Hello,

Our marine research group explores and samples the seabed off three field stations. We need an uncrewed, battery-powered submersible with a camera and a manipulator arm, for 300 m depth. We refit the vehicles for each season's experiments ourselves. With our partner stations we would put six a year into the water.

On board, each one travels in a bay 3.4 m long, 2.0 m wide and 1.65 m high, arm parked. It may weigh 650 kg in air. The ship has a single-hook crane and a 48 V supply for charging. Crews must be able to swap the batteries on deck without disturbing the electronics.

A dive lasts at least 3 hours with everything running. The vehicle has to move ahead, turn on the spot and go up and down under its own power. If the supply fails, or any one dry compartment floods, it must come back to the surface by itself.

The arm should reach 0.85 m from its first joint, carry 3.6 kg (weighed in water) at full stretch, and grasp things up to 70 mm across. The main camera looks ahead and must tilt at least 15 degrees up and down, as seen in the water. We also have a sonar module, 434 x 97 x 35 mm, which must look out to one side.

Everything lives in salt water, gets knocked against the ship's side and stands on a wet deck between dives.

As we understand it, you have machining, sheet metal, welding, printing and electronics assembly in house, and regular suppliers for laminates, castings, forgings, extrusions, gears, rubber and moulded plastics. Use whatever suits.

Please send us a design and tell us plainly where it falls short.

Kind regards,
Head of Field Instruments

**Design reasoning**

## What 300 m and a dead supply demand

Sea pressure is 1,025 × 9.81 × 300 = 3.02 MPa. The harder case is a leak at depth: the vehicle must shed more weight than the water it takes in. That decides how much of it may be dry.

| Question | Chosen | Rejected, and why |
|---|---|---|
| Dry volume | Flooded fairing round one housing and two battery bottles | One dry hull: at 650 kg it displaces 0.63 m³, and a leak could take in several hundred kilograms, more than any drop weight covers |
| Going down | Trimmed 3 kg light, pushed down by a belly thruster | Ballast pump: works against 3 MPa and adds a tank that stays full when power fails |
| Holding the drop weight | Permanent magnet with release coils | Electromagnet: drops the weight whenever the supply is cut, even for a lift |
| Aiming the arm | Three parallel joints; the vehicle turns | A fourth joint: one more sealed drive, while the stern thrusters already give up to 200 N × 1.28 m = 256 N m of yaw |
| Camera port | Flat disc | Dome: keeps the full view angle, but a flat disc already gives enough |

## The dry parts

The housing tube is 290 mm outside with a 15 mm wall: 3.02 × 145 / 15 = 29 MPa. A bottle's, 200 mm with a 10 mm wall, is the worse at 30 MPa, and even a very long one would buckle only at 69,000 / 3.56 × (10/95)³ = 23 MPa of sea pressure. The flat caps are stressed most: 1.25 × 3.02 × (90/18)² = 94 MPa in a bottle's, 18 mm thick, and 1.25 × 3.02 × (130/27)² = 88 MPa in the housing's rear cap, 27 mm thick. Their holes roughly double that, against 276 MPa for 6061-T6.

The window is 60 mm acrylic over a 200 mm aperture: 1.25 × 3.02 × (100/60)² = 10 MPa, against about 70 MPa in a short test, which leaves room for creep and repeated dives. The servo tilts the camera 30°, which the flat face turns into asin(sin 30° / 1.34) = 22° in the water. A black pane ahead of it stops glare and has sea on both sides.

## Coming home

The steel drop weight is 330 × 200 × 100 mm, 51 kg, or 44 kg in water. With the 3 kg of trim, 47 kg of lift is available against about 39 kg for a flooded housing; with 3.6 kg still in the hand, 43 kg is. The magnet holds 2,400 N against the weight's 500 N. The computer fires one coil. A separate backup battery fires the other below 5 m after ten minutes without supply.

## Thrusters

Two stern thrusters, 1,280 mm apart, and one in the belly use the same type of direct-drive motor, each in its own oil-filled can. At its rated 5 N m each stern propeller should give 200 N at 400 rpm. The belly one should give 120 N at 3 N m, of which its tunnel leaves about 95 N against 30 N of buoyancy. Its outlet lies flush in the crown.

## The arm's torque

Links are 410 and 350 mm, and the load sits 217 mm beyond the wrist. I take 3.5 kg for upper arm and elbow, 2 kg for forearm and wrist and 1.5 kg for the hand, which is more than they weigh in water.

| Joint | Load + links, N m | Motor × gear | Rated, N m |
|---|---|---|---|
| Shoulder | 35 + 36 | 0.7 × 160 | 78 |
| Elbow | 20 + 11 | 0.45 × 120 | 37 |
| Wrist | 8 + 1 | 0.18 × 100 | 12 |

The ratings allow about 70% efficiency. Each joint is a strain-wave set and frameless motor in an oil-filled drum, with a crossed roller bearing at the output. The shoulder's, 40 × 65 mm, sees only 104 N × 43 mm = 4.5 N m of tilting from this load. Shoulder and elbow have spring brakes; the wrist is held by current.

In the hand, a 2 N m gear motor turns an M6 screw. Its nut pushes two 13 mm levers with about 2.15 kN, so each fingertip grips with 1,075 × 13 / 142 = 98 N.

## What each family is made of

| Pieces | Material | Process and what it asks |
|---|---|---|
| Three fairing shells, hatch | 5052, 2.5 mm | Drawn and trimmed; the lower half splits at the keel, since in one piece it would wrap past the widest line and lock on the punch |
| Bulkheads, bow frame, deck | 6061 | Laser-cut, welded to four 40 × 3 tubes |
| Housing, bottles, cans, drums | 6061 | Turned; drum seats finished after welding |
| Window; pane | Acrylic | Turned; routed |
| Bow ring | A356 | Sand cast with 1.5° draft, then machined |
| Ducts, float | HDPE | Rotationally moulded with 4 to 5 mm walls, foam-filled |
| Propellers, tunnel, tail cap, pads | PA12 | Sintered from powder; twisted blades need no tool at six sets a year |
| Shafts, fingers, hoops, mast | 316 | Turned, bent or sawn |
| Grip nut | Phosphor bronze | Milled |
| Seam strips, liners | EPDM | Cut from sheet |

Glass laminate would also make the shells. Sheet of one thickness keeps the countersunk heads flush, and it is close to the frame's metal. Steel fasteners are 316, and zinc anodes protect frame and caps.

Motors, reducers, bearings, seals, packs, sonar, lamps, magnet and buoyancy foam are bought.

## Wires and oil

Fifteen connectors, a depth sensor, a vacuum test port and a relief valve sit in the housing's rear cap. Without the valve, the housing could come up from a leak at depth with 30 bar inside; like the bottles', it opens at 0.7 bar. The two 48 V, 2.5 kWh packs feed a contactor behind an arming plug, whose socket also takes the charging lead. The arm has its own 24 V converter and 6.3 A fuse. Its power and data run in one oil-filled hose from joint to joint. Two spring-loaded compensators keep arm and thrusters just above sea pressure.

## Building it and getting at it

1. Weld the frame; fit magnet, tunnel, empty bottles and foam.
2. Test the closed housing under vacuum and slide it in from the bow.
3. Fit pane, liner, rim and belly thruster, then the lower shells.
4. Push skids, stern thrusters, lamps and sonar through the shells and clamp or screw them to the frame. Screw on the arm.
5. Fit float, seam strips, upper shell, bow ring, tail cap and mast.
6. Load the packs through the keel hatch, close it and hang the drop weight.

The hull stands about 230 mm off the deck, so a 179 mm pack comes out underneath.

## Check against the brief

| Target | Verdict |
|---|---|
| Six a year | Processes chosen for it; not costed |
| 300 m | To be tested; walls hold by calculation, hand camera open (below) |
| 3.4 × 2.0 × 1.65 m | Met: 3.01 × 1.79 × 1.47 m over bolt heads, arm hose and mast |
| 650 kg | Met: I estimate 585 kg with oil and cables |
| Single hook | Not yet met: one eye over the centre of gravity, but too weak for a full hull in a swell (below) |
| 48 V charging; battery swap | Met with a lithium charger in the lead: service socket; keel hatch |
| 3 hours | To be tested: 686 W at the shafts and 295 W at 24 V draw about 1.2 kW, so 5 kWh lasts 4.2 h |
| Ahead, turning, up and down | To be tested in a tank |
| Surfacing by itself | To be tested: 47 against 39 kg, or 43 with a full hand |
| Reach 0.85 m | Met: 987 mm to the fingertips |
| 3.6 kg | Met on torque at elbow and wrist. The shoulder's 78 against 71 N m rests on the 70% efficiency: measure it in cold oil, and fit a stronger motor if it falls short. The fingers' grip needs friction of at least 0.18, to be tested |
| 70 mm grasp | Met: 80 mm |
| 15° tilt | Met: 22° each way |
| Sonar module | Met: starboard box, opening 434.8 × 97.8 mm |
| Refits each season | Not met for added instruments: all fifteen connectors are taken. The rear cap needs a spare one and the power board a fused output for it; neither is in the model yet |
| Salt water, wet deck | Not shown: the zinc's life, and whether arm and thruster cans are bonded to it, must be worked out before release; any that aren't need a bonding strap or zinc of their own |
| Knocks at the ship's side | Not met: the arm's hose stands out furthest to starboard. It needs a fender outboard of it, weightless in water and clear of the arm's swing and the sonar's view; the bay has 0.21 m to spare |

Trade-offs, and what stays open:

- The belly thruster sits 634 mm behind the centre of gravity. With about 100 mm between the centres of buoyancy and gravity, full down thrust lifts the nose about 6°.
- With 3.6 kg in the hand the vehicle is 0.6 kg heavy, and the belly thruster must hold it up.
- On deck the centre of gravity lies 225 mm behind the end of the skids' flat. About 1.25 kN on the bow tips it, so it is lashed by the skids.
- The fairing holds about 1.2 t of water, which together with the vehicle reaches the lifting eye's 1,800 kg. The crane must lift slowly while the keel drains empty it. A swell adds to the load, so eye, strop and lifting beam must be sized for 1,785 kg times the crane's dynamic factor, and foam must carry their extra weight. Only 20 mm are free above the eye, so a taller one needs the beam lowered into the foam block beneath it, and that foam made up elsewhere.
- If the hand snags, a 10 mm finger bends at about 150 N sideways. The elbow's welded tongue (54 × 20 mm) yields near 620 N, against 400 N from both stern thrusters. That pull also tilts the shoulder's bearing with 400 × 0.987 = 395 N m, which must still be checked against its static rating.
- The hand camera, 26 mm across with its lamp, is smaller than units sold for 300 m; one of those doesn't fit between the fingers and must go on top of the palm, clear of the wrist's hose. The model still has the small one between the fingers.
- The joints' drive boards are drawn only in outline. A sample must run in oil at 30 bar, as at 300 m, and the temperature of its motor bridges be measured, before the rest are ordered.

The model that follows doesn't yet have the stronger lifting gear, the fender or the spare connector with its fused output. Besides the open question of the zinc, the first two hold up its release: your crew could be hurt without the first, and the fender needs mounts on the welded frame.

design.py (build123d, millimetres) builds the pieces and their assembly, and ends with product, the parts list, where each made piece names the folder of its shop programs. Its other words: bodies: what moves as one, the first standing still; joins: how the copies of a body hold; joints: a tree, each at 0 in the pose drawn; loops: pins that close a linkage; couples: gears, screws, belts and cables; cables: drawn only; order: each copy with the way it comes from, and how far; show: about six seconds of the product at work; along: threaded on before the wire is fixed; yearly: how many are made in a year; spec: the ratings, loads, sizes and flows of such a product; drives: what moves each axis; tools: tool points with their payload; balances: it walks, flies, swims or balances; unit: two parts of one bought reducer or screw; tolerances: datums, sizes and fits that matter, by piece. Part 1 of 5:

FILE: design.py
"""Exploration submersible for 300 m: flooded fairing on a welded frame, three ducted thrusters and a three-joint arm."""

from bisect import bisect
from collections import defaultdict
from math import acos, asin, atan2, cos, degrees, hypot, pi, radians, sin, sqrt, tan
from types import SimpleNamespace as Sizes

from build123d import *


# ---------------------------------------------------------------- sizes: x forward, y to port, z up
X, Y, Z = Vector(1, 0, 0), Vector(0, 1, 0), Vector(0, 0, 1)
SIDES = (-1, 1)  # starboard, port
PITCH = {2.5: 0.45, 3: 0.5, 4: 0.7, 5: 0.8, 6: 1, 8: 1.25, 10: 1.5, 12: 1.75, 16: 1.5, 20: 2.5, 24: 3}
CLEAR = {2.5: 2.9, 3: 3.4, 4: 4.5, 5: 5.5, 6: 6.6, 8: 9, 10: 11, 12: 13.5, 20: 22}

# Fairing: x, half width, half height, height of the centre
HULL = [(-1490, 25, 22, 799), (-1380, 72, 62, 801), (-1170, 194, 168, 802), (-1080, 226, 195, 800), (-700, 366, 315, 789),
        (-300, 481, 413, 777), (0, 553, 478, 767), (200, 586, 507, 762), (450, 609, 528, 756), (700, 591, 512, 749),
        (1000, 525, 455, 739), (1250, 440, 379, 731), (1450, 365, 307, 724)]
SKIN = 2.5
SHELL_AFT, SHELL_FORE = -1470, 1429
SEAM_Z, SEAM_FALL, SEAM_RISE, SEAM_T, SEAM_PROUD, SEAM_DEEP = 768, 0.029, 23, 8, 3, 10
LOWER_REACH = 30  # at the tail, the lower shells end at this angle, where the punch still draws them
TAIL_TIP, TAIL_SKIRT = -1497, -1462
KEY_HALF, KEY_TOP = 45, 1247  # the frame's tongue that locates the upper shell
SHELL_SCREW = Sizes(d=5, long=16, head=9.3)  # ISO 14581, flush and painted like the shells
DRAINS = Sizes(d=80, y=60, first=520, step=110, count=4)  # along the keel
HATCH = Sizes(aft=428, fore=1056, edge=270, gap=2, span=(-95, -52), draw=619, lane=121)  # to port of the keel; a pack is drawn forward and lowered in that lane
BEACON = Sizes(x=702, long=75, wide=30, top=1270, high=28)

# Bow: every oval is an offset of the bolt oval
BOW = Sizes(z=725, a=358, b=302, bolts=12, back=1420, floor=1432, face=1502, outer=30, rebate=23, bore=-38,
            outer_round=17, inner_round=27, liner=3, pillar=15)
SPOT_FACE = Sizes(d=18, deep=1.5)  # a cut seat in the cast skin under each ring bolt's head
PANE = Sizes(face=1190, t=10, edge=16, rebate=3, hole=15.5, spacer=20, spacer_wall=2)  # a black glare shield in the bore, with the sea on both sides
PANE_OPENING = 260  # the camera looks through its middle
RIM = Sizes(t=6, gap=0.5, play=0.4)  # between the pillars and the bow ring; the shells' fore ends are screwed to it
WINDOW = Sizes(d=280, t=60, aperture=200, seal=220, clamp=(240, 312), clamp_t=8, gasket=2, pcd=288, screws=8)  # takes the pressure, behind the pane
BOW_PLATE = Sizes(t=12, edge=20, hole=300, screw_room=20, bolts=[(s * 215, z) for s in SIDES for z in (720, 860)],
                  windows=[(280, 60, 90), (0, 232, 80), (115, 208, 80), (0, -232, 80), (115, -208, 80)])
SEAT = Sizes(back=1070, t=30, d=354, pcd=330, screws=6, recess=2.5, groove=(6.5, 4), tube_seal=264, tube_groove=(2.7, 1.6), head=11, sunk=10)
LAMP = Sizes(at=(1238, 400, 486), aim=(0.93, 0.33, 0.15), d=104, long=190, lens=80, floor=25, screws=66, feet=[(240, 520), (240, 575)])
LAMP_SEAT = Sizes(deep=40, screw=8, screw_long=12, groove=1.5, lead=24, drain=10, drain_at=150)  # the pod floods round a sealed lamp

# Pressure housing and battery bottles
HOUSING = Sizes(od=290, bore=260, long=770, screws=8, pcd=278, flange=22, spigot=30, dish=230, wall=27, tray=-60)
PORTS = [(y, z) for z, row in ((80, (-40, 0, 40)), (45, (-60, -20, 20, 60)), (10, (-80, -40, 0, 40, 80)), (-25, (-60, -20, 20, 60))) for y in row]
VACUUM_PORT, RELIEF_PORT = (72, 72), (-72, 72)
CAP_ANODE = Sizes(d=40, t=12, r=78, on_housing=270, on_bottle=30, thread=9.5)  # on a bare pad of each cap, at these angles
TRAY = Sizes(t=4, long=760, wide=200, tab=110, drop=38, radius=4, screws=40, screw_drop=26)
PROBE = Sizes(x=(44, 605), long=40, wide=16, high=8, screws=24, stalk=8, gap=1.5)  # leak probes hang under the tray, down to the tube's floor
UNITS = {"Contactor": (70, 50, 55, [(95, 55)]), "Converter": (110, 60, 25, [(105, -66), (105, -2)]), "Thruster drive": (100, 56, 30, [(390, y) for y in (-66, 0, 66)]),
         "Computer": (110, 90, 35, [(530, -45)]), "Inertial unit": (50, 45, 25, [(510, 55)]),
         "Service fuse": (50, 16, 16, [(95, 90)])}  # length, width, height, places
POWER_BOARD = Sizes(x=245, long=130, wide=160, holes=(118, 148), lift=8)
CAMERA = Sizes(x=700, foot=(655, 60), post=-75, servo=(46, 34, 28), horn=20, body=(60, 50, 50), lens=(40, 30))
BOTTLE = Sizes(y=135, z=465, od=200, bore=180, long=600, flange=15, spigot=15, pcd=190, screws=6, rim=250, rim_pcd=228, pack=563, cushion=8, key=(81, 0))

# Frame
PLATE = 10
RIM_GAP = 12  # between the bulkheads and the skin
CLEAT = Sizes(size=20, long=40, gap=0.5)
STERN_X, AFT_X, MID_X, MAIN_X, BOW_X = -735, -292, -34, 426, 1048  # aft faces of the bulkheads
RIM_X = BOW.floor - RIM.t
# The middle of each row of cleats, and the skin's slope there: it rises toward the bow, then falls
CLEAT_WALL = {"Stern": STERN_X, "Aft": AFT_X, "Mid": MID_X, "Main": MAIN_X, "Bow": BOW_X, "Chin": BOW_X}
CLEAT_X = {row: x + PLATE + CLEAT.size / 2 for row, x in CLEAT_WALL.items()} | {"Rim": RIM_X - CLEAT.size / 2}
CLEAT_SLOPE = {"Stern": 16.5, "Aft": 13, "Mid": 10, "Main": 0, "Bow": -18, "Chin": -14, "Rim": -20}
# Angles from port over the top; the lower ones stand on both sides
UPPER_CLEATS = dict.fromkeys(CLEAT_X, (34, 100, 146)) | {"Chin": (), "Rim": (38, 100, 142)}
LOWER_CLEATS = dict.fromkeys(CLEAT_X, (18, -42, -68)) | {"Bow": (18, -12), "Chin": (-62, -84), "Rim": (18, -42, -80)}
BESIDE_HATCH = (18, -42, -60)  # the main bulkhead's, to port
HATCH_CLEATS = {"Main": (CLEAT_X["Main"], (-66, -88)), "Chin": (BOW_X - CLEAT.size / 2, (-62, -88))}
BOW_FRAME = Sizes(play=5, lamp=(222, 392, 600), windows=[(285, 420, 640, 920), (-170, 170, 1010, 1110)])  # lamp: its notches' inner edge, foot and top
LONGERON = Sizes(d=40, wall=3, y=215, low=640, high=950)
SPINE = Sizes(d=36, z=800, end=-1440)
DECK = Sizes(t=8, aft=-720, fore=-530, sonde=(-650, -50), reserve=(-650, 50), comp_y=120, comp_x=-625)
FOAM = Sizes(wide=380, thick=210, aft=345, fore=515, rods=110, at=[(0, 985, 0), (350, 780, 90), (-350, 780, 90)])
# The blocks to starboard and the lead to port level it against the arm. It displaces 588 kg of sea water and is 3 kg (30 N) light, so that it waits
# at the surface and the belly thruster takes it down. Without the drop weight it has 47 kg to spare, against 39 kg for a flooded housing.
# Its centre of gravity lies at x = 248, 225 behind the end of the skids' flat; on deck it is lashed by the skids.
WING_FOAM = Sizes(long=300, high=290, thick=85, z=750)
TRIM_FOAM = Sizes(wide=180, high=180, long=220, at=[(-342, 835), (-70, 1065)])
TAIL_FOAM = Sizes(wide=340, high=300, long=260, bore=38)
CHIN_FOAM = Sizes(wide=130, high=150, long=310, x=645, y=335)  # under the fore blocks, clear of the packs' way out
LEAD = Sizes(d=100, t=20, at=(385, 680), each_side=3)
WEIGHT = Sizes(aft=88, fore=418, wide=200, high=100, z=268, bar=40, sounder=25, pins=120, pin=16, pin_long=125, pin_deep=25, pin_hole=20)
MAGNET = Sizes(long=180, wide=60, high=50, screws=120)  # permanent: 2400 N without current, against the weight's 500 N
LOCK = Sizes(d=10, z=335, tip=-22, bow=430, radius=30, hole=10.5, way=12, grommet=20)  # the fork that guards the drop weight on deck and in transport
EYE = Sizes(x=248, y=-25, z=1125, beam=60, hatch=110)  # over the centre of gravity, under a flush plug
SERVICE = Sizes(x=-105, y=465, z=700, long=110, high=70, t=12, hole=90)  # socket for the arming plug or the charging lead, behind a hole to port
ANODE_X, ANODE_AT = (STERN_X, AFT_X, MID_X), (215, 795)

# Skids
SKID = Sizes(d=40, wall=3, y=400, lean=8.5, aft=-862, fore=528, radius=160, aft_turn=29, fore_turn=37, aft_tip=182, fore_tip=165)
LEG = Sizes(d=35, wall=4, socket=44, grip=80, aft=784, fore=450)
CLAMP = Sizes(play=0.2, slit=3, jaw=14)  # of the sockets for legs, standoffs and pylons
LEG_X = {"aft": STERN_X - LEG.socket / 2, "fore": MAIN_X + PLATE + LEG.socket / 2}

# Float and mast
FLOAT = Sizes(y=210, z=1235, wall=5, fill=25, seat=107, cushion=13, rod=20, lug_z=1150, lug=44, lug_t=12, leg=115, threaded=70)
HOOP_X = (AFT_X - FLOAT.lug / 2, MAIN_X - FLOAT.lug / 2)
FLOAT_ROWS = [(-660, 10, 10), (-495, 98, 40), (-322, FLOAT.seat, 0), (-280, FLOAT.seat, 0), (-104, 120, 1200), (396, FLOAT.seat, 0), (438, FLOAT.seat, 0),
              (523, 101, 40), (716, 24, 20)]  # x, radius, blend
MAST = Sizes(x=-556, rake=12.4, d=24, wall=6, start=22, ball_at=475, ball=48, socket=40, socket_high=60, way=12, play=0.5, screw_at=44, key_hole=14)

# Sonar box
BOX = Sizes(at=(-177, -765, 709), dip=4.6, long=500, deep=150, high=140, wall=3, panel=(434, 97), play=0.4, thick=35, proud=7, lamp=(165, 47))
STANDOFF = Sizes(d=42, wall=4, z=698, inner=-340, socket=51, grip=80)
STANDOFF_X = [x + PLATE + STANDOFF.socket / 2 for x in (AFT_X, MID_X)]

# Thrusters: z runs from the centre of the nose toward the tail
STERN = Sizes(at=(-772, 640, 493), outer=224, bore=186, throat=175, lip=-36, tail=245, tail_round=16, wall=5, blades=5)
BELLY = Sizes(at=(-386, 0, 470), outer=156, bore=128, throat=122, lip=-26, tail=291, tail_round=14, wall=4, blades=5, neck=-142, flange=80, pcd=62)
# The belly thruster blows up through a collar, the bridge's spokes and a tunnel, and out between vanes in the crown: 0.040 m2 all the way, as round its hub
BRIDGE = Sizes(long=170, rim=150, hub=84, spoke=18, hole=22, collar=270, collar_wall=5, collar_long=100)
TUNNEL = Sizes(x=-436, y=-33, long=180, wide=264, corner=16, wall=3, high=245, socket=15, play=0.6, flange=6, bolts=(110, 272), ear=26, vanes=7, vane_pitch=33, vane_deep=40,
               cable=(0, 735), hose=(20, 700))
OIL_PLUG = Sizes(d=8, pitch=1, long=6, thread=9, sunk=0.3, on_can=(71, 153), on_drum=(120, 270))  # to fill and bleed: heights on a can, angles from ahead on a drum
POD = Sizes(nose=48, floor=-10, joint=34, plate=54, step=66, stack=(76, 148), wall=158, seal=182, end=190, can=82, spigot=72, band=75, band_end=44, o_ring=49.2, stator=70, rotor=22,
            screw=39.5, strut=18, strut_z=-11, strut_root=32, pin=195, tip=222, gland=22, cable=(10, 3), hose=(5, -5))  # inside
PROP = Sizes(front=58, blade=78, bell=93, room=86, hub=192, end=236, gap=4, root=(46, 9, 35), tip=(62, 4, 14))  # chord, thickness, pitch angle
PYLON = Sizes(d=58, wall=5, rake=24, rise=30, end=470, sleeve=70, mouth=395, bolt=420, slit=68, web=8)
STAY = Sizes(d=45, wall=4, on_duct=228, angle=45, aim=(-156, 329, 44), start=36, end=475, peg=35, screw=17)

# Arm
BILGE = 42  # slope of the arm plate
ARM_PLATE = Sizes(at=(282, -489, 408), long=246, wide=186, slab=41, deep=90, step=43, rim=26, floor=20, bolts=(224, 94), head=18, sunk=50, shift=-13, bracket=124, bracket_t=20)
SHOULDER_AT = Vector(356, -826, 438)
UPPER_ARM, FOREARM, UPPER_ANGLE, FORE_ANGLE = 410, 350, -50, 15
STUB = Sizes(d=58, wall=6, flange=96, t=10, hub=12, pcd=80)
BAR = Sizes(root=43, tip=39, bore=33, off=35.5)  # the outer bar ends on the drum's side, clear of its cover
YOKE = Sizes(t=20, long=118, wide=60, tongue=54, gap=62, vent=8, vents=24)  # joins both bars and the beam to the elbow's cheek; gap: from the elbow's axis
BEAM = Sizes(wide=28, high=54, wall=3, end=UPPER_ARM - YOKE.gap - YOKE.t)
FORE = Sizes(root=56, tip=47, bore=41, rod=22, rod_off=-43, rod_end=272)
PALM = Sizes(back=28, face=105, wall=7, wide=70, high=50, lid=4, roof=18, gap=1.5, pocket=37.5, pivot=(85, 22), axis=-8, finger_z=2, finger_way=18, lamp_z=8, plug_x=62,
             motor=(43, 75, 26), drain=7, screws=[(63, -25), *((x, s * y) for x, y in ((36.5, 21), (101.5, 12)) for s in SIDES)], dowels=[(36, s * 30) for s in SIDES])
BARREL = Sizes(x=62, end=88, notch=(44.5, 75.5), top=5.5)  # the grip drive's motor, which stands out of the palm's inboard side
TONGUE = Sizes(end=74, high=50, screws=[(39, 15), (53, 15), (67, 15)], dowels=[(39.5, -4), (60, 20)])  # of the wrist's cheek, on the palm's inboard side
FINGER = Sizes(d=10, hole=10.1, root=77, knee=108, tip=227, droop=10, radius=30, shut=-6.8, open=9.3)
# 2 N m on the grip screw push its nut with 2.15 kN, which the levers turn into 100 N at each finger's tip; the thread holds that without current
GRIP_SCREW = Sizes(d=6, tail=4.8, flat=0.5, socket=8, neck=2, collar=10, journal=4)
GRIP_NUT = Sizes(size=14, wide=22, socket=8, socket_y=9.1)
LEVER = Sizes(arm=13, knob=7.6, boss=14, blend=3.2, hub=18, foot=13)
PIVOT_BUSH, THRUST_BUSH = Sizes(bore=6, d=8, long=4, flange=12, t=1), Sizes(bore=4, d=5.5, long=4, flange=9.5, t=0.75)
BOARD_SPACER, BRAKE_HIGH = 6, 14


def joint_sizes(**given):
    """One arm joint: z runs outboard from the output face. Its inside is"""
    j = Sizes(**given)
    j.land, j.front = j.bore + 5, 9.5
    j.disc = 8.5 + j.width  # clamp disc, behind the output bearing
    j.boss = j.disc + 2.5
    j.seat = j.boss + j.cup  # circular spline
    j.hub = j.seat + j.hub_high
    j.stack_at = j.hub + 11  # the windings stand 1.5 clear of the carrier
    j.plate = j.stack_at + j.stack + 6  # and 2.2 clear of the end plate, with room for their leads
    j.deck = j.plate + 4 + BRAKE_HIGH * bool(j.brake)
    j.leads = (0, -j.brake / 2 - 2.5) if j.brake else (0, -14)
    j.halls = j.leads[::-1]
    j.board = j.deck + BOARD_SPACER
    j.mouth, j.room = j.top - 4, j.collar - 3
    return j


SHOULDER = joint_sizes(name="Shoulder", d=149, top=111, mid=56, cap=70, proud=10, collar=100, lock=6, nose=90, band=None, cover_pcd=79, cover_screw=3,
                       bore=40, bearing=65, width=10, seal=58, size=25, ratio=160, spline=85, spline_w=10, spline_pcd=75, spline_screw=4, cup=21.8,
                       cup_d=64, hub_high=15.2, boss_d=40, boss_pcd=30, boss_screw=5, boss_count=8, pin=4, stator=68, stack=10, rotor=30, brake=56)
ELBOW = joint_sizes(name="Elbow", d=111, top=106, mid=45, cap=54, proud=12, collar=100, lock=6, nose=76, band=12, cover_pcd=67, cover_screw=3,
                    bore=30, bearing=55, width=10, seal=47, size=20, ratio=120, spline=70, spline_w=7.5, spline_pcd=62, spline_screw=3, cup=21.5,
                    cup_d=51, hub_high=12, boss_d=32, boss_pcd=23, boss_screw=4, boss_count=6, pin=4, stator=56, stack=10, rotor=30, brake=45, cheek=116, cheek_t=9)
WRIST = joint_sizes(name="Wrist", d=66, top=99, mid=43, cap=32, proud=8, collar=60, lock=4, nose=58, band=None, cover_pcd=51, cover_screw=2.5,
                    bore=25, bearing=41, width=8, seal=40, size=14, ratio=100, spline=50, spline_w=6, spline_pcd=44, spline_screw=3, cup=17.5,
                    cup_d=36, hub_high=11, boss_d=23, boss_pcd=17, boss_screw=3, boss_count=6, pin=3, stator=38, stack=14, rotor=14, brake=0, cheek=67, cheek_t=8)
HUB_SCREW = Sizes(d=3, r=7, below=2.2, angle=30, access=3.4, flat=0.5, flat_wide=5)  # in the wave generator's hub, reached through the carrier
DRIVE_BOARD = Sizes(d=44, pcd=36, t=1.6)
SEAT_688, SEAT_6202 = 15.99 / 2, 34.98 / 2  # radii of the ball bearings' seats, N7
PILOT, SPIGOT = 2, 10  # the output shaft's pilot in its link, and the diameter of its spigot in the flexspline
PIN = Sizes(long=10, in_link=3.5, spare=0.5, slip=0.05)  # dowels that carry the joints' torque; they are a slip fit in the cheeks' blind holes
ENCODER_ROD, ROD_BUSH, DOWEL_HOLE = 3, 5, 8.3
LID = Sizes(deep=18, mouth=11, collar=9, wall=3.2, face=2, gap=0.2)  # a joint's cap and cover, under the drum's mouth
COVER_SCREW = Sizes(d=4, count=3, below=4.5, groove=1.2, sunk=5)  # set screws through the drum into a groove of the cover
LINK_ANGLE = {"Shoulder": UPPER_ANGLE, "Elbow": FORE_ANGLE, "Wrist": FORE_ANGLE}  # of the link that each drum is welded to


# ---------------------------------------------------------------- helpers
def frame(origin, z_dir, x_dir=None):
    """A place whose z points along z_dir, and whose x lies as near x_dir as it can."""
    z = Vector(z_dir).normalized()
    if x_dir is None:
        return Location(Plane(origin, z_dir=z))
    return Location(Plane(origin, Vector(x_dir) - z * z.dot(Vector(x_dir)), z))


def spot(place, *xyz):
    return (place * Pos(*xyz)).position


def way(place, *xyz):
    return spot(place, *xyz) - place.position


def rounded(vector, digits=3):
    return [round(v, digits) + 0.0 for v in vector]


def sided(xyz, side):
    return Vector(xyz[0], side * xyz[1], xyz[2])


def circle_of(count, pcd, z=0, start=0):
    return [Rot(0, 0, start + 360 * k / count) * Pos(pcd / 2, 0, z) for k in range(count)]


FLIP, OUTWARD = Rot(180, 0, 0), Rot(0, 90, 0)


def half_section(points, edge=0.4):
    """The section of a turned piece from (radius, z[, chamfer]); square outer corners get the chamfer."""
    n, out = len(points), []
    turn = sum(points[k - 1][0] * points[k][1] - points[k][0] * points[k - 1][1] for k in range(n))
    for k, p in enumerate(points):
        a, b, c = (Vector(q[0], 0, q[1]) for q in (points[k - 1], p, points[(k + 1) % n]))
        u, v, size = (a - b).normalized(), (c - b).normalized(), p[2] if len(p) > 2 else edge
        outer = u.cross(v).Y * turn > 0 and abs(u.dot(v)) < 0.1 and p[0] > 0
        out += [b + u * size, b + v * size] if outer and size else [b]
    return Face(Wire.make_polygon(out))


def groove(radius, start, end, depth):
    return [(radius, start, 0), (radius - depth, start), (radius - depth, end), (radius, end, 0)]


def drill_point(radius):
    return radius * tan(radians(31))


class Drilled(BasePartObject):
    """A hole down from each place, with the drill's point; it starts `lead` above, on a curved face."""

    def __init__(self, d, depth, lead=0, sink=0):
        mouth = [(sink / 2, lead), (sink / 2, 0), (d / 2, (d - sink) / 2)] if sink else [(d / 2, lead)]
        outline = [(0, lead), *mouth[bool(sink and not lead):], (d / 2, -depth), (0, -depth - drill_point(d / 2))]
        super().__init__(Solid.revolve(half_section(outline, 0), 360, Axis.Z), mode=Mode.SUBTRACT)


class Tapped(BasePartObject):
    """A blind thread down from each place; its core hole goes three pitches deeper."""

    def __init__(self, d, depth, lead=0):
        core, floor = core_drill(d) / 2, depth + 3 * PITCH[d]
        outline = [(0, lead), (d / 2, lead), (d / 2, -depth), (core, -depth), (core, -floor), (0, -floor - drill_point(core))]
        super().__init__(Solid.revolve(half_section(outline, 0), 360, Axis.Z), mode=Mode.SUBTRACT)


def core_drill(d):
    return round((d - PITCH[d]) * 20) / 20


def sunk_head(d):
    return round(2.24 * d, 1)


def rod(d, start, end):
    start, end = Vector(start), Vector(end)
    return Solid.make_cylinder(d / 2, (end - start).length, Plane(start, z_dir=end - start))


UP = (Align.CENTER, Align.CENTER, Align.MIN)
DOWN = (Align.CENTER, Align.CENTER, Align.MAX)


def hull_row(x):
    """Half width, half height and centre height at x, on fair curves through the rows."""
    k = min(max(bisect([r[0] for r in HULL], x) - 1, 0), len(HULL) - 2)
    h = HULL[k + 1][0] - HULL[k][0]
    t, out = (x - HULL[k][0]) / h, []
    for i in (1, 2, 3):
        rate = [(b[i] - a[i]) / (b[0] - a[0]) for a, b in zip(HULL, HULL[1:])]
        slope = [rate[0], *(2 * p * q / (p + q) if p * q > 0 else 0 for p, q in zip(rate, rate[1:])), rate[-1]]
        out.append((1 - t) ** 2 * ((1 + 2 * t) * HULL[k][i] + t * h * slope[k]) + t * t * ((3 - 2 * t) * HULL[k + 1][i] + (t - 1) * h * slope[k + 1]))
    return out


def on_skin(x, angle, under=0):
    """The point of the section at x that lies `under` below the skin; the angle runs from port over the top."""
    def point(x, angle):
        a, b, z = hull_row(x)
        return Vector(x, a * cos(radians(angle)), z + b * sin(radians(angle)))
    normal = (point(x, angle + 0.1) - point(x, angle - 0.1)).cross(point(x + 20, angle) - point(x - 20, angle)).normalized()
    across = Vector(0, normal.Y, normal.Z)
    return point(x, angle) - across * (under / across.length ** 2)


STATIONS = [HULL[0][0] + (HULL[-1][0] - HULL[0][0]) * k / 49 for k in range(50)]


def skin_arc(x, span, under):
    return [on_skin(x, span[0] + (span[1] - span[0]) * k / 12, under) for k in range(13)]


def fair(points):
    return Edge.make_spline(points, parameters=list(range(len(points))))


def skin_sections(span, lay, stations=STATIONS):
    """Sections of the skin between two angles, in the piece's own frame."""
    faces = []
    for x in stations:
        out, inside = ([spot(lay, *p) for p in skin_arc(x, span, under)] for under in (0, SKIN))
        faces.append(Face(Wire([fair(out), Edge.make_line(out[-1], inside[-1]), fair(inside[::-1]), Edge.make_line(inside[0], out[0])])))
    return faces


def seam_frame(side):
    """x along the hull, z square to the seam's plane and upward."""
    along, out = Vector(1, 0, -SEAM_FALL), Vector(0, side * cos(radians(SEAM_RISE)), sin(radians(SEAM_RISE)))
    return frame((0, 0, SEAM_Z), along.cross(out) * side, along)


def oval(offset):
    """Four tangent arcs about the bow's centre, long axis along x."""
    end, side, corner = oval_arcs()
    r_end, r_side = BOW.a - end + offset, BOW.b + side + offset
    x, y = end + r_end * cos(corner), r_end * sin(corner)
    return Wire([Edge.make_three_point_arc(*points) for s in (1, -1) for points in (
        [(s * x, -s * y), (s * (end + r_end), 0), (s * x, s * y)], [(s * x, s * y), (0, s * (r_side - side)), (-s * x, s * y)])])


def oval_arcs():
    """How far the centres of the end arcs and of the side arcs lie from the middle, and the angle at which the arcs meet."""
    share = (BOW.a - BOW.b) * (BOW.a + BOW.b + hypot(BOW.a, BOW.b)) / 2
    return share / BOW.a, share / BOW.b, atan2(BOW.a, BOW.b)


BOW_BOLTS = [(BOW.a * cos(2 * pi * k / BOW.bolts), BOW.b * sin(2 * pi * k / BOW.bolts)) for k in range(BOW.bolts)]


# ---------------------------------------------------------------- places
def across(x, y=0, z=0):
    """For what lies across the hull: its x to port, its y up, its z forward."""
    return frame((x, y, z), X, Y)


def skid_frame(side):
    """x forward, z up the legs."""
    return Pos(0, side * SKID.y, SKID.d / 2) * Rot(side * SKID.lean, 0, 0)


def stern_frame(side):
    """z aft, x up along the first strut."""
    return frame(sided(STERN.at, side), -X, Z)


def pylon_frame(side):
    rake, rise = radians(PYLON.rake), radians(PYLON.rise)
    return frame(sided(STERN.at, side), (sin(rake), -side * cos(rake) * cos(rise), cos(rake) * sin(rise)), Y * -side)


def stay_frame(side):
    foot = sided(STERN.at, side) + Vector(-STAY.on_duct, -side * STERN.outer * cos(radians(STAY.angle)), STERN.outer * sin(radians(STAY.angle)))
    return frame(foot, sided(STAY.aim, -side), X)


def pad_frame(side):
    """On the duct's axis under the stay: z aft, x toward the stay."""
    return frame(sided(STERN.at, side) - X * STAY.on_duct, -X, (0, -side * cos(radians(STAY.angle)), sin(radians(STAY.angle))))


def lamp_frame(side):
    return frame(sided(LAMP.at, side), sided(LAMP.aim, side), Z)


def link_frame(origin, angle):
    """x along the link, z outboard along the joint's axis."""
    return frame(origin, -Y, (cos(radians(angle)), 0, sin(radians(angle))))


def bilge_lay(side):
    """Turns a lower shell so that it lies as it is formed, crown up."""
    return Rot(side * (180 - BILGE), 0, 0)


DECK_Z = LONGERON.high + LONGERON.d / 2
KEEL_BAR_X, KEEL_BAR_Z, WEIGHT_X = MID_X + PLATE, WEIGHT.z + WEIGHT.high + MAGNET.high, (WEIGHT.aft + WEIGHT.fore) / 2
PIN_X, MAGNET_X = ([WEIGHT_X + s * half for s in SIDES] for half in (WEIGHT.pins, MAGNET.screws / 2))
BRIDGE_Z = LONGERON.low - LONGERON.d / 2  # its top
TUNNEL_FRAME = Pos(BELLY.at[0], 0, BRIDGE_Z)
OUTLET_FRAME = Pos(TUNNEL.x, TUNNEL.y, BRIDGE_Z + TUNNEL.high)
BOW_PLATE_X = BOW_X + PLATE
LONGERON_LONG = BOW_X + PLATE / 2 - STERN_X  # its fore end is welded down in the bow frame's hole
WEB_Y = LONGERON.y + LONGERON.d / 2
SLEEVE_MITRE = degrees(acos(cos(radians(PYLON.rake)) * cos(radians(PYLON.rise))))
SLEEVE_END = (STERN.at[1] - WEB_Y - PYLON.web) / cos(radians(SLEEVE_MITRE))
BELLY_FRAME = frame(BELLY.at, -Z, -X)
MAST_FRAME = Pos(MAST.x, 0, DECK_Z + DECK.t) * Rot(0, -MAST.rake, 0)
BOX_FRAME = Pos(*BOX.at) * Rot(0, BOX.dip, 0)
PLATE_FRAME = Pos(*ARM_PLATE.at) * Rot(180 - BILGE, 0, 0)  # z out of the hull, y up the slope
UPPER_FRAME = link_frame(SHOULDER_AT, UPPER_ANGLE)
FORE_FRAME = link_frame(spot(UPPER_FRAME, UPPER_ARM, 0, 0), FORE_ANGLE)
HAND_FRAME = Pos(spot(FORE_FRAME, FOREARM, 0, 0))
STUB_ROOT = Vector(SHOULDER_AT.X, *ARM_PLATE.at[1:])
STUB_END = SHOULDER_AT + Y * (SHOULDER.mid + STUB.hub + STUB.t)
STUB_RISE = degrees(atan2(STUB_END.Z - STUB_ROOT.Z, STUB_ROOT.Y - STUB_END.Y))
ARM_CABLE_AT, ARM_CABLE_WAY = Vector(134, -473, 478), Vector(-0.1, -1, 0).normalized()


# ---------------------------------------------------------------- fairing
def keep_above(plane):
    split(bisect_by=plane, keep=Keep.TOP)


def upper_windows():
    """Outlines in plan: the float's slot, which runs on round the tunnel's outlet, the beacon and the frame's tongue."""
    def width(x):
        k = min(bisect([r[0] for r in FLOAT_ROWS], x), len(FLOAT_ROWS) - 1)
        (x0, r0, _), (x1, r1, _) = FLOAT_ROWS[k - 1], FLOAT_ROWS[k]
        return r0 + (r1 - r0) * (x - x0) / (x1 - x0) + 5
    rows = [(x, width(x)) for x, _, blend in FLOAT_ROWS[1:-1] if blend] + [(FLOAT_ROWS[0][0] - 5, 15), (FLOAT_ROWS[-1][0] + 5, 27)]
    for aft, fore, half in ((HOOP_X[0] - 28, AFT_X + PLATE + 6, 162), (HOOP_X[1] - 15, HOOP_X[1] + 15, 145)):
        rows += [(aft, width(aft)), (aft + 1, half), (fore - 1, half), (fore, width(fore))]
    rows.sort()
    (aft, side), (fore, _), *_ = corners(TUNNEL.x, TUNNEL.y, TUNNEL.long + 3, TUNNEL.wide + 3)
    inboard = [(x, FLOAT.y - w) for x, w in rows]
    ahead = [point for point in inboard if point[0] > fore][1:]
    outlet = [(aft, FLOAT.y - width(aft)), (aft, side), (fore, side), (fore, ahead[0][1])]
    slot = [point for point in inboard if point[0] < aft] + outlet + ahead + [(x, FLOAT.y + w) for x, w in rows[::-1]]
    return [slot, corners(BEACON.x, 0, BEACON.long + 0.4, BEACON.wide + 0.4), corners(MID_X + PLATE / 2, 0, PLATE + 2, 2 * KEY_HALF + 2)]


def corners(x, y, long, wide):
    return [(x + i * long / 2, y + k * wide / 2) for i, k in ((-1, -1), (1, -1), (1, 1), (-1, 1))]


def upper_holes():
    """(a point on the axis, its direction, diameter): for the mast, the key of its set screw, and the lifting strop."""
    screw = spot(MAST_FRAME, 0, 0, MAST.screw_at)
    return [(spot(MAST_FRAME, 0, 0, 150), way(MAST_FRAME, 0, 0, 1), MAST.d + 3), (port_skin(screw.X, screw.Z), Y, MAST.key_hole),
            (eye_plug_frame().position, way(eye_plug_frame(), 0, 0, 1), EYE.hatch)]


def port_skin(x, z):
    a, b, centre = hull_row(x)
    return Vector(x, a * sqrt(1 - ((z - centre) / b) ** 2), z)


def shell_cleats(side):
    """(row, x, angle); side: 0 for the upper shell."""
    rows = UPPER_CLEATS if side == 0 else LOWER_CLEATS | ({"Main": BESIDE_HATCH} if side > 0 else {})
    return [(row, CLEAT_X[row], 180 - angle if side < 0 else angle) for row, angles in rows.items() for angle in angles]


def hatch_cleats():
    return [(row, x, angle) for row, (x, angles) in HATCH_CLEATS.items() for angle in angles]


def cleat_frame(row, x, angle):
    """On top of a cleat; z points out in the bulkhead's plane, x up the skin's slope."""
    top = on_skin(x, angle, SKIN + CLEAT.gap)
    return frame(top, on_skin(x, angle) - top, -X if CLEAT_SLOPE[row] < 0 else X)


def cleat_screws(cleats):
    """Their heads, square to the cleats' tops."""
    return [cleat_frame(row, x, angle) * Rot(0, -abs(CLEAT_SLOPE[row]), 0) * Pos(0, 0, SKIN + CLEAT.gap) for row, x, angle in cleats]


def shell_screws(side):
    return cleat_screws(shell_cleats(side))


def eye_plug_frame():
    """On the skin over the lifting eye."""
    angle = degrees(acos(EYE.y / hull_row(EYE.x)[0]))
    across_hull, along_hull = on_skin(EYE.x, angle + 1) - on_skin(EYE.x, angle - 1), on_skin(EYE.x + 20, angle) - on_skin(EYE.x - 20, angle)
    return frame(on_skin(EYE.x, angle, 1), across_hull.cross(along_hull))


def lower_holes(side):
    skid, lay = skid_frame(side), bilge_lay(side)
    holes = [(spot(skid, LEG_X[end], 0, height), way(skid, 0, 0, 1), LEG.d + 3) for end, height in (("aft", 640), ("fore", 310))]
    holes += [(spot(place, 0, 0, z), way(place, 0, 0, 1), d + 3) for place, z, d in (
        (pylon_frame(side), 355, PYLON.d), (stay_frame(side), 365, STAY.d), (lamp_frame(side), -80, LAMP.d))]
    if side < 0:
        holes += [(Vector(x, -510, STANDOFF.z), Y, STANDOFF.d + 3) for x in STANDOFF_X] + [(ARM_CABLE_AT, ARM_CABLE_WAY, 22)] + drains(side)
    else:
        holes += [(Vector(SERVICE.x, SERVICE.y + 60, SERVICE.z), Y, SERVICE.hole)] + [(port_skin(x, LOCK.z), Y, LOCK.grommet) for x in PIN_X]
    return laid_holes(lay, holes)


def drains(side):
    return [(on_skin(x, side * degrees(asin(DRAINS.y / hull_row(x)[0])) - 90), Z, DRAINS.d) for x in range(DRAINS.first, DRAINS.first + DRAINS.count * DRAINS.step, DRAINS.step)]


def laid_holes(lay, holes):
    return [(spot(lay, *at), way(lay, *along), d) for at, along, d in holes]


def lower_windows(side):
    """Outlines as the shell is formed: round the arm plate's foot, and round its slab where that sinks into the skin."""
    centre, x, y = spot(bilge_lay(side), *ARM_PLATE.at), ARM_PLATE.long / 2 + 1.5, ARM_PLATE.wide / 2 + 1.5
    outline = [(-x, -y), (x, -y), (x, y), (x - 15, y), (10, y - ARM_PLATE.step), (-x, y - ARM_PLATE.step)]
    return [[(centre.X + dx, centre.Y + dy) for dx, dy in outline]] * (side < 0)


def keel_cuts(side):
    """What is trimmed off along the keel, as the shell is formed: the joint, and notches for the belly duct, the altimeter, the drop weight and the hatch."""
    def laid(x, y, out=0):
        a, b, z = hull_row(x)
        p = spot(bilge_lay(side), x, side * y, z - b * sqrt(1 - (y / a) ** 2) + SKIN / 2)
        return Vector(p.X, p.Y + side * out)

    def notch(x, r):
        return Face(Wire([edge := fair([laid(x + r * cos(radians(t)), r * sin(radians(t))) for t in range(-15, 196, 15)]), Edge.make_line(edge @ 1, edge @ 0)]))
    keel = [laid(x, 1.5) for x in STATIONS]
    beyond = Wire.make_polygon([keel[-1], laid(STATIONS[-1], 0, 400), laid(STATIONS[0], 0, 400), keel[0]], close=False)
    aft, fore, half = WEIGHT.aft - 8, WEIGHT.fore + 8, WEIGHT.wide / 2 + 12
    outline = [laid(aft, half), laid(aft, -40), laid(fore, -40), laid(fore, half)]
    if side > 0:
        end = HATCH.fore + HATCH.gap
        outline[2:3] = [laid(end, 0, 200), laid(end, 0), *(laid(end + (fore - end) * k / 12, HATCH.edge + HATCH.gap) for k in range(13))]
    return [Face(Wire([fair(keel), *beyond.edges()])), notch(BELLY.at[0], BELLY.outer + 5), notch(WEIGHT.sounder, 30), Face(Wire.make_polygon(outline))]


def seam_point(x, lift=0, under=0):
    """Where the port skin lies `lift` above the seam's plane."""
    back, angle = seam_frame(1).inverse(), SEAM_RISE
    for _ in range(4):
        a, b = (spot(back, *on_skin(x, angle + k, under)).Z - lift for k in (0, 1))
        angle -= a / (b - a)
    return on_skin(x, min(angle, LOWER_REACH) if lift < 0 else angle, under)


UPPER_SPAN, LOWER_SPAN = (14, 166), {-1: (146, 278), 1: (-98, 34)}


def cut_skin_holes(lay, holes, screws):
    head, hole = SHELL_SCREW.head / 2, CLEAR[SHELL_SCREW.d] / 2
    sink = Solid.revolve(half_section([(0, 1), (head + 1, 1), (hole, hole - head), (hole, -3 * SKIN), (0, -3 * SKIN)], 0), 360, Axis.Z).transform_geometry(Matrix())
    add([rod(d, at - along * 2 * d, at + along * 2 * d) for at, along, d in holes], mode=Mode.SUBTRACT)
    add([lay * place * sink for place in screws], mode=Mode.SUBTRACT)


def shell(span, lay, seam, holes, cuts, screws):
    """seam: points of its edge, which is trimmed from the side; cuts: faces that are punched from above."""
    edge = [Vector(q.X, 0, q.Z) for q in (spot(lay, *point) for point in seam)]
    below = Face(Wire([fair(edge), *Wire.make_polygon([edge[-1], edge[-1] - Z * 600, edge[0] - Z * 600, edge[0]], close=False).edges()]))
    with BuildPart() as p:
        loft(skin_sections(span, lay))
        for bound in (frame((SHELL_AFT, 0, 0), X), frame((SHELL_FORE, 0, 0), -X)):
            keep_above(Plane(bound))
        for face, along in ((below, Y), *((cut, Z) for cut in cuts)):
            add(Solid.extrude(face.moved(Pos(along * -1500)), along * 3000), mode=Mode.SUBTRACT)
        cut_skin_holes(lay, holes, screws)
    return p.part


def faces_of(outlines):
    return [Face(Wire.make_polygon(outline)) for outline in outlines]


def make_upper_shell():
    return shell(UPPER_SPAN, Pos(), [seam_point(x, SEAM_T / 2, SKIN / 2) for x in STATIONS], upper_holes(), faces_of(upper_windows()), shell_screws(0))


def make_lower_shell(side):
    """The halves meet at the keel"""
    seam = [sided(tuple(seam_point(x, -SEAM_T / 2, SKIN / 2)), side) for x in STATIONS]
    return shell(LOWER_SPAN[side], bilge_lay(side), seam, lower_holes(side), keel_cuts(side) + faces_of(lower_windows(side)), shell_screws(side))


HATCH_STATIONS = [x for x in STATIONS if HATCH.aft - 100 < x < HATCH.fore + 100]


def make_battery_hatch():
    """Crown up, as it is formed. Under it the bottles' front caps come off and the packs are drawn out"""
    with BuildPart() as p:
        loft(skin_sections(HATCH.span, FLIP, HATCH_STATIONS))
        with Locations((HATCH.aft, -HATCH.edge, 0)):
            Box(HATCH.fore - HATCH.aft, HATCH.edge - HATCH.gap, 2000, align=(Align.MIN, Align.MIN, Align.CENTER), mode=Mode.INTERSECT)
        cut_skin_holes(FLIP, laid_holes(FLIP, drains(1)), cleat_screws(hatch_cleats()))
    return p.part


def make_seam_strip():
    """Rubber, flat in the seam's plane, with its edge proud of the skin."""
    line = [spot(seam_frame(1).inverse(), *seam_point(x)) for x in (TAIL_SKIRT + 2, *(x for x in STATIONS if TAIL_SKIRT + 20 < x < BOW.back - 20), BOW.back - 3)]
    outer, inner = ([Vector(q.X, q.Y + off) for q in line] for off in (SEAM_PROUD, -SEAM_DEEP))
    with BuildPart() as p:
        with BuildSketch(Plane.XY.offset(-SEAM_T / 2)):
            with BuildLine():
                Spline(outer)
                Line(outer[-1], inner[-1])
                Spline(inner)
                Line(inner[0], outer[0])
            make_face()
        extrude(amount=SEAM_T)
    return p.part


def make_tail_cap():
    """z forward from the tip; its skirt holds the three shells."""
    a, b, _ = hull_row(TAIL_SKIRT)
    long = TAIL_SKIRT - TAIL_TIP
    with BuildPart() as p:
        for z, share in ((0, 0.42), (3, 0.62), (10, 0.82), (22, 0.95), (long, 1)):
            with BuildSketch(Plane.XY.offset(z)):
                Ellipse((a + 5.5) * share, (b + 5.5) * share)
        loft()
        for x in (SHELL_AFT - 1, TAIL_SKIRT):
            with BuildSketch(Plane.XY.offset(x - TAIL_TIP)):
                Ellipse(hull_row(x)[0] + 2.6, hull_row(x)[1] + 2.6)
        loft(mode=Mode.SUBTRACT)
        with Locations((0, 0, 20)):
            Cylinder(16, SPINE.end - TAIL_TIP - 20, align=UP)
        Cylinder(CLEAR[10] / 2, 200, mode=Mode.SUBTRACT)
        Cylinder(10.5, 22, align=UP, mode=Mode.SUBTRACT)
    return p.part


def make_cleat(row):
    """Welded to a bulkhead's face; its top follows the skin and takes a shell screw"""
    top = Rot(0, -abs(CLEAT_SLOPE[row]), 0)
    with BuildPart() as p:
        with Locations((0, 0, -CLEAT.long)):
            Box(CLEAT.size, CLEAT.size, 2 * CLEAT.long, align=UP)
        keep_above(Plane(top * FLIP))
        with Locations(top):
            Tapped(SHELL_SCREW.d, 14)
    return p.part


def make_liner_ring(bore):
    """Rubber ring that lines a saddle"""
    return make_ring(bore, bore + 2 * PLATE, PLATE)


# ---------------------------------------------------------------- bow
def ring_blank():
    """The bow ring as cast, z forward from its back."""
    long = BOW.face - BOW.back
    draft = long * tan(radians(1.5))
    with BuildPart() as p:
        with BuildSketch(Plane.XZ) as section:
            Polygon((BOW.a + BOW.bore, 0), (BOW.a + BOW.outer, 0), (BOW.a + BOW.outer - draft, long), (BOW.a + BOW.bore + draft, long), align=None)
            inner, outer = section.vertices().group_by(Axis.Y)[-1].sort_by(Axis.X)
            fillet(inner, BOW.inner_round)
            fillet(section.vertices().group_by(Axis.Y)[-1].sort_by(Axis.X)[-1], BOW.outer_round)
        face = section.sketch.face()
        p.pending_faces.clear()
        end, side, corner = oval_arcs()
        end_axis, side_axis, turn = Axis((end, 0, 0), Z), Axis((0, -side, 0), Z), degrees(corner)
        half = [Solid.revolve(face.rotate(end_axis, -turn), 2 * turn, end_axis), Solid.revolve(face.rotate(end_axis, turn), 180 - 2 * turn, side_axis)]
        add(half + [s.rotate(Axis.Z, 180) for s in half])
    return p.part


def make_bow_ring():
    blank = ring_blank()
    with BuildPart() as p:
        add(blank)
        extrude(Face(oval(BOW.rebate)), BOW.floor - BOW.back, dir=Z, mode=Mode.SUBTRACT)
        with Locations((0, 0, BOW.face - BOW.back)), Locations(BOW_BOLTS):
            CounterBoreHole(CLEAR[10] / 2, SPOT_FACE.d / 2, SPOT_FACE.deep)
    return p.part


def make_bow_rim():
    """Slides over the liner; the ring bolts clamp it on the pillars, and the three shells are screwed to its cleats"""
    a, b, z = hull_row(SHELL_FORE)
    with BuildPart() as p:
        with BuildSketch():
            with Locations((0, z - BOW.z)):
                Ellipse(a - SKIN - RIM.gap, b - SKIN - RIM.gap)
            add(Face(oval(BOW.bore + BOW.liner + RIM.play)), mode=Mode.SUBTRACT)
            cut_circles(CLEAR[10], BOW_BOLTS)
        extrude(amount=RIM.t)
    return p.part


LINER_SEAM = 0.5


def make_bore_liner():
    """Rolled, with its welded seam at the top."""
    with BuildPart() as p:
        extrude(Face(oval(BOW.bore + BOW.liner), [oval(BOW.bore)]), BOW.floor - PANE.face + PANE.rebate, dir=Z)
        with Locations((0, BOW.b, 0)):
            Box(LINER_SEAM, 200, 600, mode=Mode.SUBTRACT)
    return p.part


def make_pane():
    """Slides over the pillars onto their spacers; its step centres the liner."""
    with BuildPart() as p:
        extrude(Face(oval(PANE.edge)), PANE.t - PANE.rebate, dir=Z)
        extrude(Face(oval(BOW.bore - 0.5)), PANE.t, dir=Z)
        with Locations(BOW_BOLTS):
            Cylinder(PANE.hole / 2, 4 * PANE.t, mode=Mode.SUBTRACT)
        Cylinder(PANE_OPENING / 2, 4 * PANE.t, mode=Mode.SUBTRACT)
    return p.part


def make_window():
    """A plane disc, faced and polished on both sides"""
    return make_round([(0, 0), (WINDOW.d / 2, 0), (WINDOW.d / 2, WINDOW.t), (0, WINDOW.t)], 0.5)


WINDOW_SCREWS = (WINDOW.screws, WINDOW.pcd, CLEAR[6], 180 / WINDOW.screws)


def make_window_clamp():
    """Its screws draw the window, through a rubber gasket, down on its O-ring until it lies on the seat"""
    bore, outside = (d / 2 for d in WINDOW.clamp)
    return make_round([(bore, 0), (outside, 0), (outside, WINDOW.clamp_t), (bore, WINDOW.clamp_t)], holes=[WINDOW_SCREWS])


def make_window_gasket():
    return make_ring(WINDOW.clamp[0] + 2, WINDOW.d - 2, WINDOW.gasket)


def make_bow_plate():
    """Bolted to the bow frame; carries the housing, the pillars and the lamps"""
    with BuildPart() as p:
        with BuildSketch():
            add(Face(oval(BOW_PLATE.edge)))
            cut_circles(BOW_PLATE.hole, [(0, 0)])
            for y, z, d in BOW_PLATE.windows:
                cut_circles(d, {(y, z), (-y, z)})
            cut_circles(CLEAR[10], BOW_BOLTS)
            cut_circles(CLEAR[12], [(y, z - BOW.z) for y, z in BOW_PLATE.bolts])
            cut_circles(8, [(s * y, z - BOW.z) for s in SIDES for y, z in LAMP.feet])
            with PolarLocations(SEAT.pcd / 2, SEAT.screws):
                Circle(4, mode=Mode.SUBTRACT)
        extrude(amount=BOW_PLATE.t)
    return p.part


def make_window_seat():
    """Front cap of the housing; its recess centres the window"""
    thick = SEAT.t
    with BuildPart() as p:
        Cylinder(SEAT.d / 2, thick, align=UP)
        Cylinder(WINDOW.aperture / 2, 200, mode=Mode.SUBTRACT)
        with Locations((0, 0, thick - SEAT.recess)):
            Cylinder(WINDOW.d / 2 + 0.2, thick, align=UP, mode=Mode.SUBTRACT)
        with BuildSketch(Plane.XY.offset(thick - SEAT.recess)):
            Circle(WINDOW.seal / 2 + SEAT.groove[0])
            Circle(WINDOW.seal / 2, mode=Mode.SUBTRACT)
        extrude(amount=-SEAT.groove[1], mode=Mode.SUBTRACT)
        with BuildSketch():
            Circle(SEAT.tube_seal / 2 + SEAT.tube_groove[0])
            Circle(SEAT.tube_seal / 2, mode=Mode.SUBTRACT)
        extrude(amount=SEAT.tube_groove[1], mode=Mode.SUBTRACT)
        with Locations((0, 0, thick)):
            with PolarLocations(HOUSING.pcd / 2, HOUSING.screws):
                CounterBoreHole(CLEAR[6] / 2, SEAT.head / 2, SEAT.sunk)
            with PolarLocations(SEAT.pcd / 2, SEAT.screws):
                Hole(CLEAR[8] / 2)
            with PolarLocations(WINDOW.pcd / 2, WINDOW.screws, WINDOW_SCREWS[3]):
                Tapped(6, 14)
    return p.part


PILLAR_LONG, SPACER_LONG = RIM_X - SEAT.back, PANE.face - PANE.t - SEAT.back


def make_pillar():
    """Screwed to the bow plate; takes a ring bolt"""
    with BuildPart() as p:
        revolve(half_section([(0, 0), (BOW.pillar / 2, 0), (BOW.pillar / 2, PILLAR_LONG), (0, PILLAR_LONG)]), Axis.Z)
        with Locations(FLIP, Pos(0, 0, PILLAR_LONG)):
            Tapped(10, 28)
    return p.part


LAMP_SCREW = frame((-LAMP.d / 2, 0, -LAMP_SEAT.deep / 2), -X)  # on the pod's underside


def make_lamp_pod():
    """Holds no pressure: the sea flows in through its drains and cools the lamp, which a set screw keeps on its ledge."""
    r, bore, floor, s = LAMP.d / 2, LAMP.lens / 2, LAMP.floor - LAMP.long, LAMP_SEAT
    with BuildPart() as p:
        revolve(half_section([(s.lead / 2, -LAMP.long, 0), (r, -LAMP.long), (r, 0), (bore, 0), (bore, -s.deep), (bore - 4, -s.deep), (bore - 4, floor), (s.lead / 2, floor, 0)], 0.8), Axis.Z)
        with Locations(Pos(0, 0, -LAMP.long) * FLIP), PolarLocations(LAMP.screws / 2, 2, 90):
            Tapped(6, 12)
        with Locations(LAMP_SCREW):
            Cylinder(s.screw / 2, r, mode=Mode.SUBTRACT)
        with Locations(Pos(0, 0, -s.drain_at) * OUTWARD):
            Cylinder(s.drain / 2, 2 * LAMP.d, mode=Mode.SUBTRACT)
    return p.part

def make_lamp_bracket(side):
    """From the bow plate's back to the pod's"""
    back = lamp_frame(side) * Pos(0, 0, -LAMP.long)
    feet = [Vector(BOW_PLATE_X, side * y, z) for y, z in LAMP.feet]
    middle = (feet[0] + feet[1]) / 2
    with BuildPart() as p:
        with BuildSketch(Plane(back)):
            Circle(46)
            Circle(16, mode=Mode.SUBTRACT)
        extrude(amount=-10)
        with BuildSketch(Plane(frame(middle, -X, feet[1] - feet[0]))):
            SlotCenterToCenter((feet[1] - feet[0]).length, 30)
        extrude(amount=12)
        knee = spot(back, 78, 0, -5)
        add([rod(24, spot(back, 34, 0, -12), knee), rod(24, knee, middle - X * 16), rod(22, middle - X * 18, middle - X * 6)])
        with Locations(knee, middle - X * 16):
            Sphere(14)
        with Locations(back):
            Cylinder(LAMP.d / 2 + 1, 60, align=UP, mode=Mode.SUBTRACT)
            with PolarLocations(LAMP.screws / 2, 2, 90):
                Cylinder(CLEAR[6] / 2, 40, mode=Mode.SUBTRACT)
        add([rod(CLEAR[8], f - X * 13, f + X) for f in feet], mode=Mode.SUBTRACT)
    return p.part


# ---------------------------------------------------------------- pressure housing and bottles
def make_housing_tube():
    """z aft from the seat."""
    r, bore, long = HOUSING.od / 2, HOUSING.bore / 2, HOUSING.long
    with BuildPart() as p:
        revolve(half_section([(bore, 0), (r, 0), (r, long), (bore + 0.5, long, 1), (bore + 0.5, long - 35), (bore, long - 35, 0)]), Axis.Z)
        with Locations(FLIP, Pos(0, 0, long)), PolarLocations(HOUSING.pcd / 2, HOUSING.screws):
            Tapped(6, 16)
    return p.part


def sealed_spigot(radius, long, starts):
    """A spigot down from z = 0 with grooves for 3 mm O-rings."""
    return [(radius - 0.05, -long, 1), *(q for z in starts for q in groove(radius - 0.05, -z - 4, -z, 2.35)), (radius - 0.05, 0)]


HOUSING_GROOVES, BOTTLE_GROOVES = (18, 8), (6,)


def cap_anode(angle, z):
    """Its pad is left bare, and so is the seat of one of the cap's screws, which bonds the tube to it."""
    return Rot(0, 0, angle) * Pos(CAP_ANODE.r, 0, z)


def make_rear_cap():
    """z aft from the tube's end."""
    floor = HOUSING.flange - HOUSING.wall
    with BuildPart() as p:
        revolve(half_section([(0, floor), (HOUSING.dish / 2, floor), (HOUSING.dish / 2, -HOUSING.spigot), *sealed_spigot(HOUSING.bore / 2 + 0.5, HOUSING.spigot, HOUSING_GROOVES),
                              (HOUSING.od / 2, 0), (HOUSING.od / 2, HOUSING.flange), (0, HOUSING.flange)], 0.8), Axis.Z)
        with Locations((0, 0, HOUSING.flange)):
            with PolarLocations(HOUSING.pcd / 2, HOUSING.screws):
                Hole(CLEAR[6] / 2)
            with Locations(*PORTS, VACUUM_PORT, RELIEF_PORT):
                Hole(8)
        with Locations([Pos(s * TRAY.screws, HOUSING.tray - TRAY.screw_drop, floor) * FLIP for s in SIDES]):
            Tapped(6, 12)
        with Locations(cap_anode(CAP_ANODE.on_housing, HOUSING.flange)):
            Tapped(6, CAP_ANODE.thread)
    return p.part


def tray_holes():
    """x, y, diameter"""
    holes = [(x + s * (long / 2 - 8), y, CLEAR[4]) for long, _, _, places in UNITS.values() for x, y in places for s in SIDES]
    holes += [(x, y, CLEAR[4]) for x, y in corners(POWER_BOARD.x, 0, *POWER_BOARD.holes)]
    holes += [(x, s * PROBE.screws / 2, CLEAR[4]) for x in PROBE.x for s in SIDES]
    return holes + [(CAMERA.foot[0], s * CAMERA.foot[1], CLEAR[4]) for s in SIDES]


def make_tray():
    """x forward from the rear cap, its top on z = 0, with a tab bent down at the cap."""
    t, r = TRAY.t, TRAY.radius
    with BuildPart() as p:
        with BuildSketch(Plane.XZ) as side:
            Polygon((0, 0), (0, -TRAY.drop), (t, -TRAY.drop), (t, -t), (40, -t), (40, 0), align=None)
            fillet(side.vertices().sort_by_distance((t, -t, 0))[0], r)
            fillet(side.vertices().sort_by_distance((0, 0, 0))[0], r + t)
        extrude(amount=TRAY.tab / 2, both=True)
        with BuildSketch():
            with Locations(((TRAY.long + 30) / 2, 0)):
                RectangleRounded(TRAY.long - 30, TRAY.wide, 8)
            for x, y, d in tray_holes():
                with Locations((x, y)):
                    Circle(d / 2, mode=Mode.SUBTRACT)
        extrude(amount=-t)
        add([rod(CLEAR[6], (-1, s * TRAY.screws, -TRAY.screw_drop), (t + 1, s * TRAY.screws, -TRAY.screw_drop)) for s in SIDES], mode=Mode.SUBTRACT)
    return p.part


def make_camera_mount():
    """In the tray's frame: a ring that rides in the tube and carries the tray's end, and a post for the servo."""
    x, axis = CAMERA.foot[0], -HOUSING.tray
    with BuildPart() as p:
        with BuildSketch(Plane.YZ.offset(x - 18)):
            with Locations((0, axis)):
                Circle(HOUSING.bore / 2 - 0.5)
                Circle(HOUSING.bore / 2 - 14, mode=Mode.SUBTRACT)
            with Locations((0, 5)):
                Rectangle(214, 10)
            with Locations((0, -3)):
                Rectangle(TRAY.wide + 2, 6, mode=Mode.SUBTRACT)
        extrude(amount=8)
        with Locations((x, 0, 0)):
            Box(30, 170, 10, align=UP)
        with Locations(((x + CAMERA.x + 20) / 2 - 7, CAMERA.post - 3, 0)):
            Box(CAMERA.x - x + 34, 6, axis + 18, align=UP)
        with Locations([(x, s * CAMERA.foot[1], 0) for s in SIDES]):
            Cylinder(CLEAR[4] / 2, 40, mode=Mode.SUBTRACT)
        add([rod(CLEAR[3], (CAMERA.x + dx, CAMERA.post - 7, axis), (CAMERA.x + dx, CAMERA.post, axis)) for dx in (-28, 6)], mode=Mode.SUBTRACT)
    return p.part


CRADLE_Y = CAMERA.post + CAMERA.servo[1] + 5


def make_camera_cradle():
    """About the tilt axis."""
    floor = -CAMERA.body[2] / 2
    with BuildPart() as p:
        with Locations((0, CRADLE_Y + 2, floor - 5)):
            Box(34, 4, 19 - floor, align=UP)
        with Locations((0, (CRADLE_Y + 20) / 2, floor)):
            Box(34, 20 - CRADLE_Y, 5, align=DOWN)
        with GridLocations(20, 0, 2, 1):
            Cylinder(CLEAR[4] / 2, 100, mode=Mode.SUBTRACT)
        add([rod(CLEAR[3], (s * 7, CRADLE_Y - 1, 0), (s * 7, CRADLE_Y + 5, 0)) for s in SIDES], mode=Mode.SUBTRACT)
    return p.part


def make_power_board():
    with BuildPart() as p:
        with BuildSketch():
            RectangleRounded(POWER_BOARD.long, POWER_BOARD.wide, 3)
            with GridLocations(*POWER_BOARD.holes, 2, 2):
                Circle(2.15, mode=Mode.SUBTRACT)
        extrude(amount=1.6)
    return p.part


def make_bottle_tube():
    r, bore, long = BOTTLE.od / 2, BOTTLE.bore / 2, BOTTLE.long
    with BuildPart() as p:
        revolve(half_section([(bore + 0.5, 0, 1), (r, 0), (r, long), (bore + 0.5, long, 1), (bore + 0.5, long - 20), (bore, long - 20, 0), (bore, 20, 0), (bore + 0.5, 20)]), Axis.Z)
        with Locations(FLIP, Pos(0, 0, long)), PolarLocations(BOTTLE.pcd / 2 + 0.5, BOTTLE.screws):
            Tapped(5, 14)
    return p.part
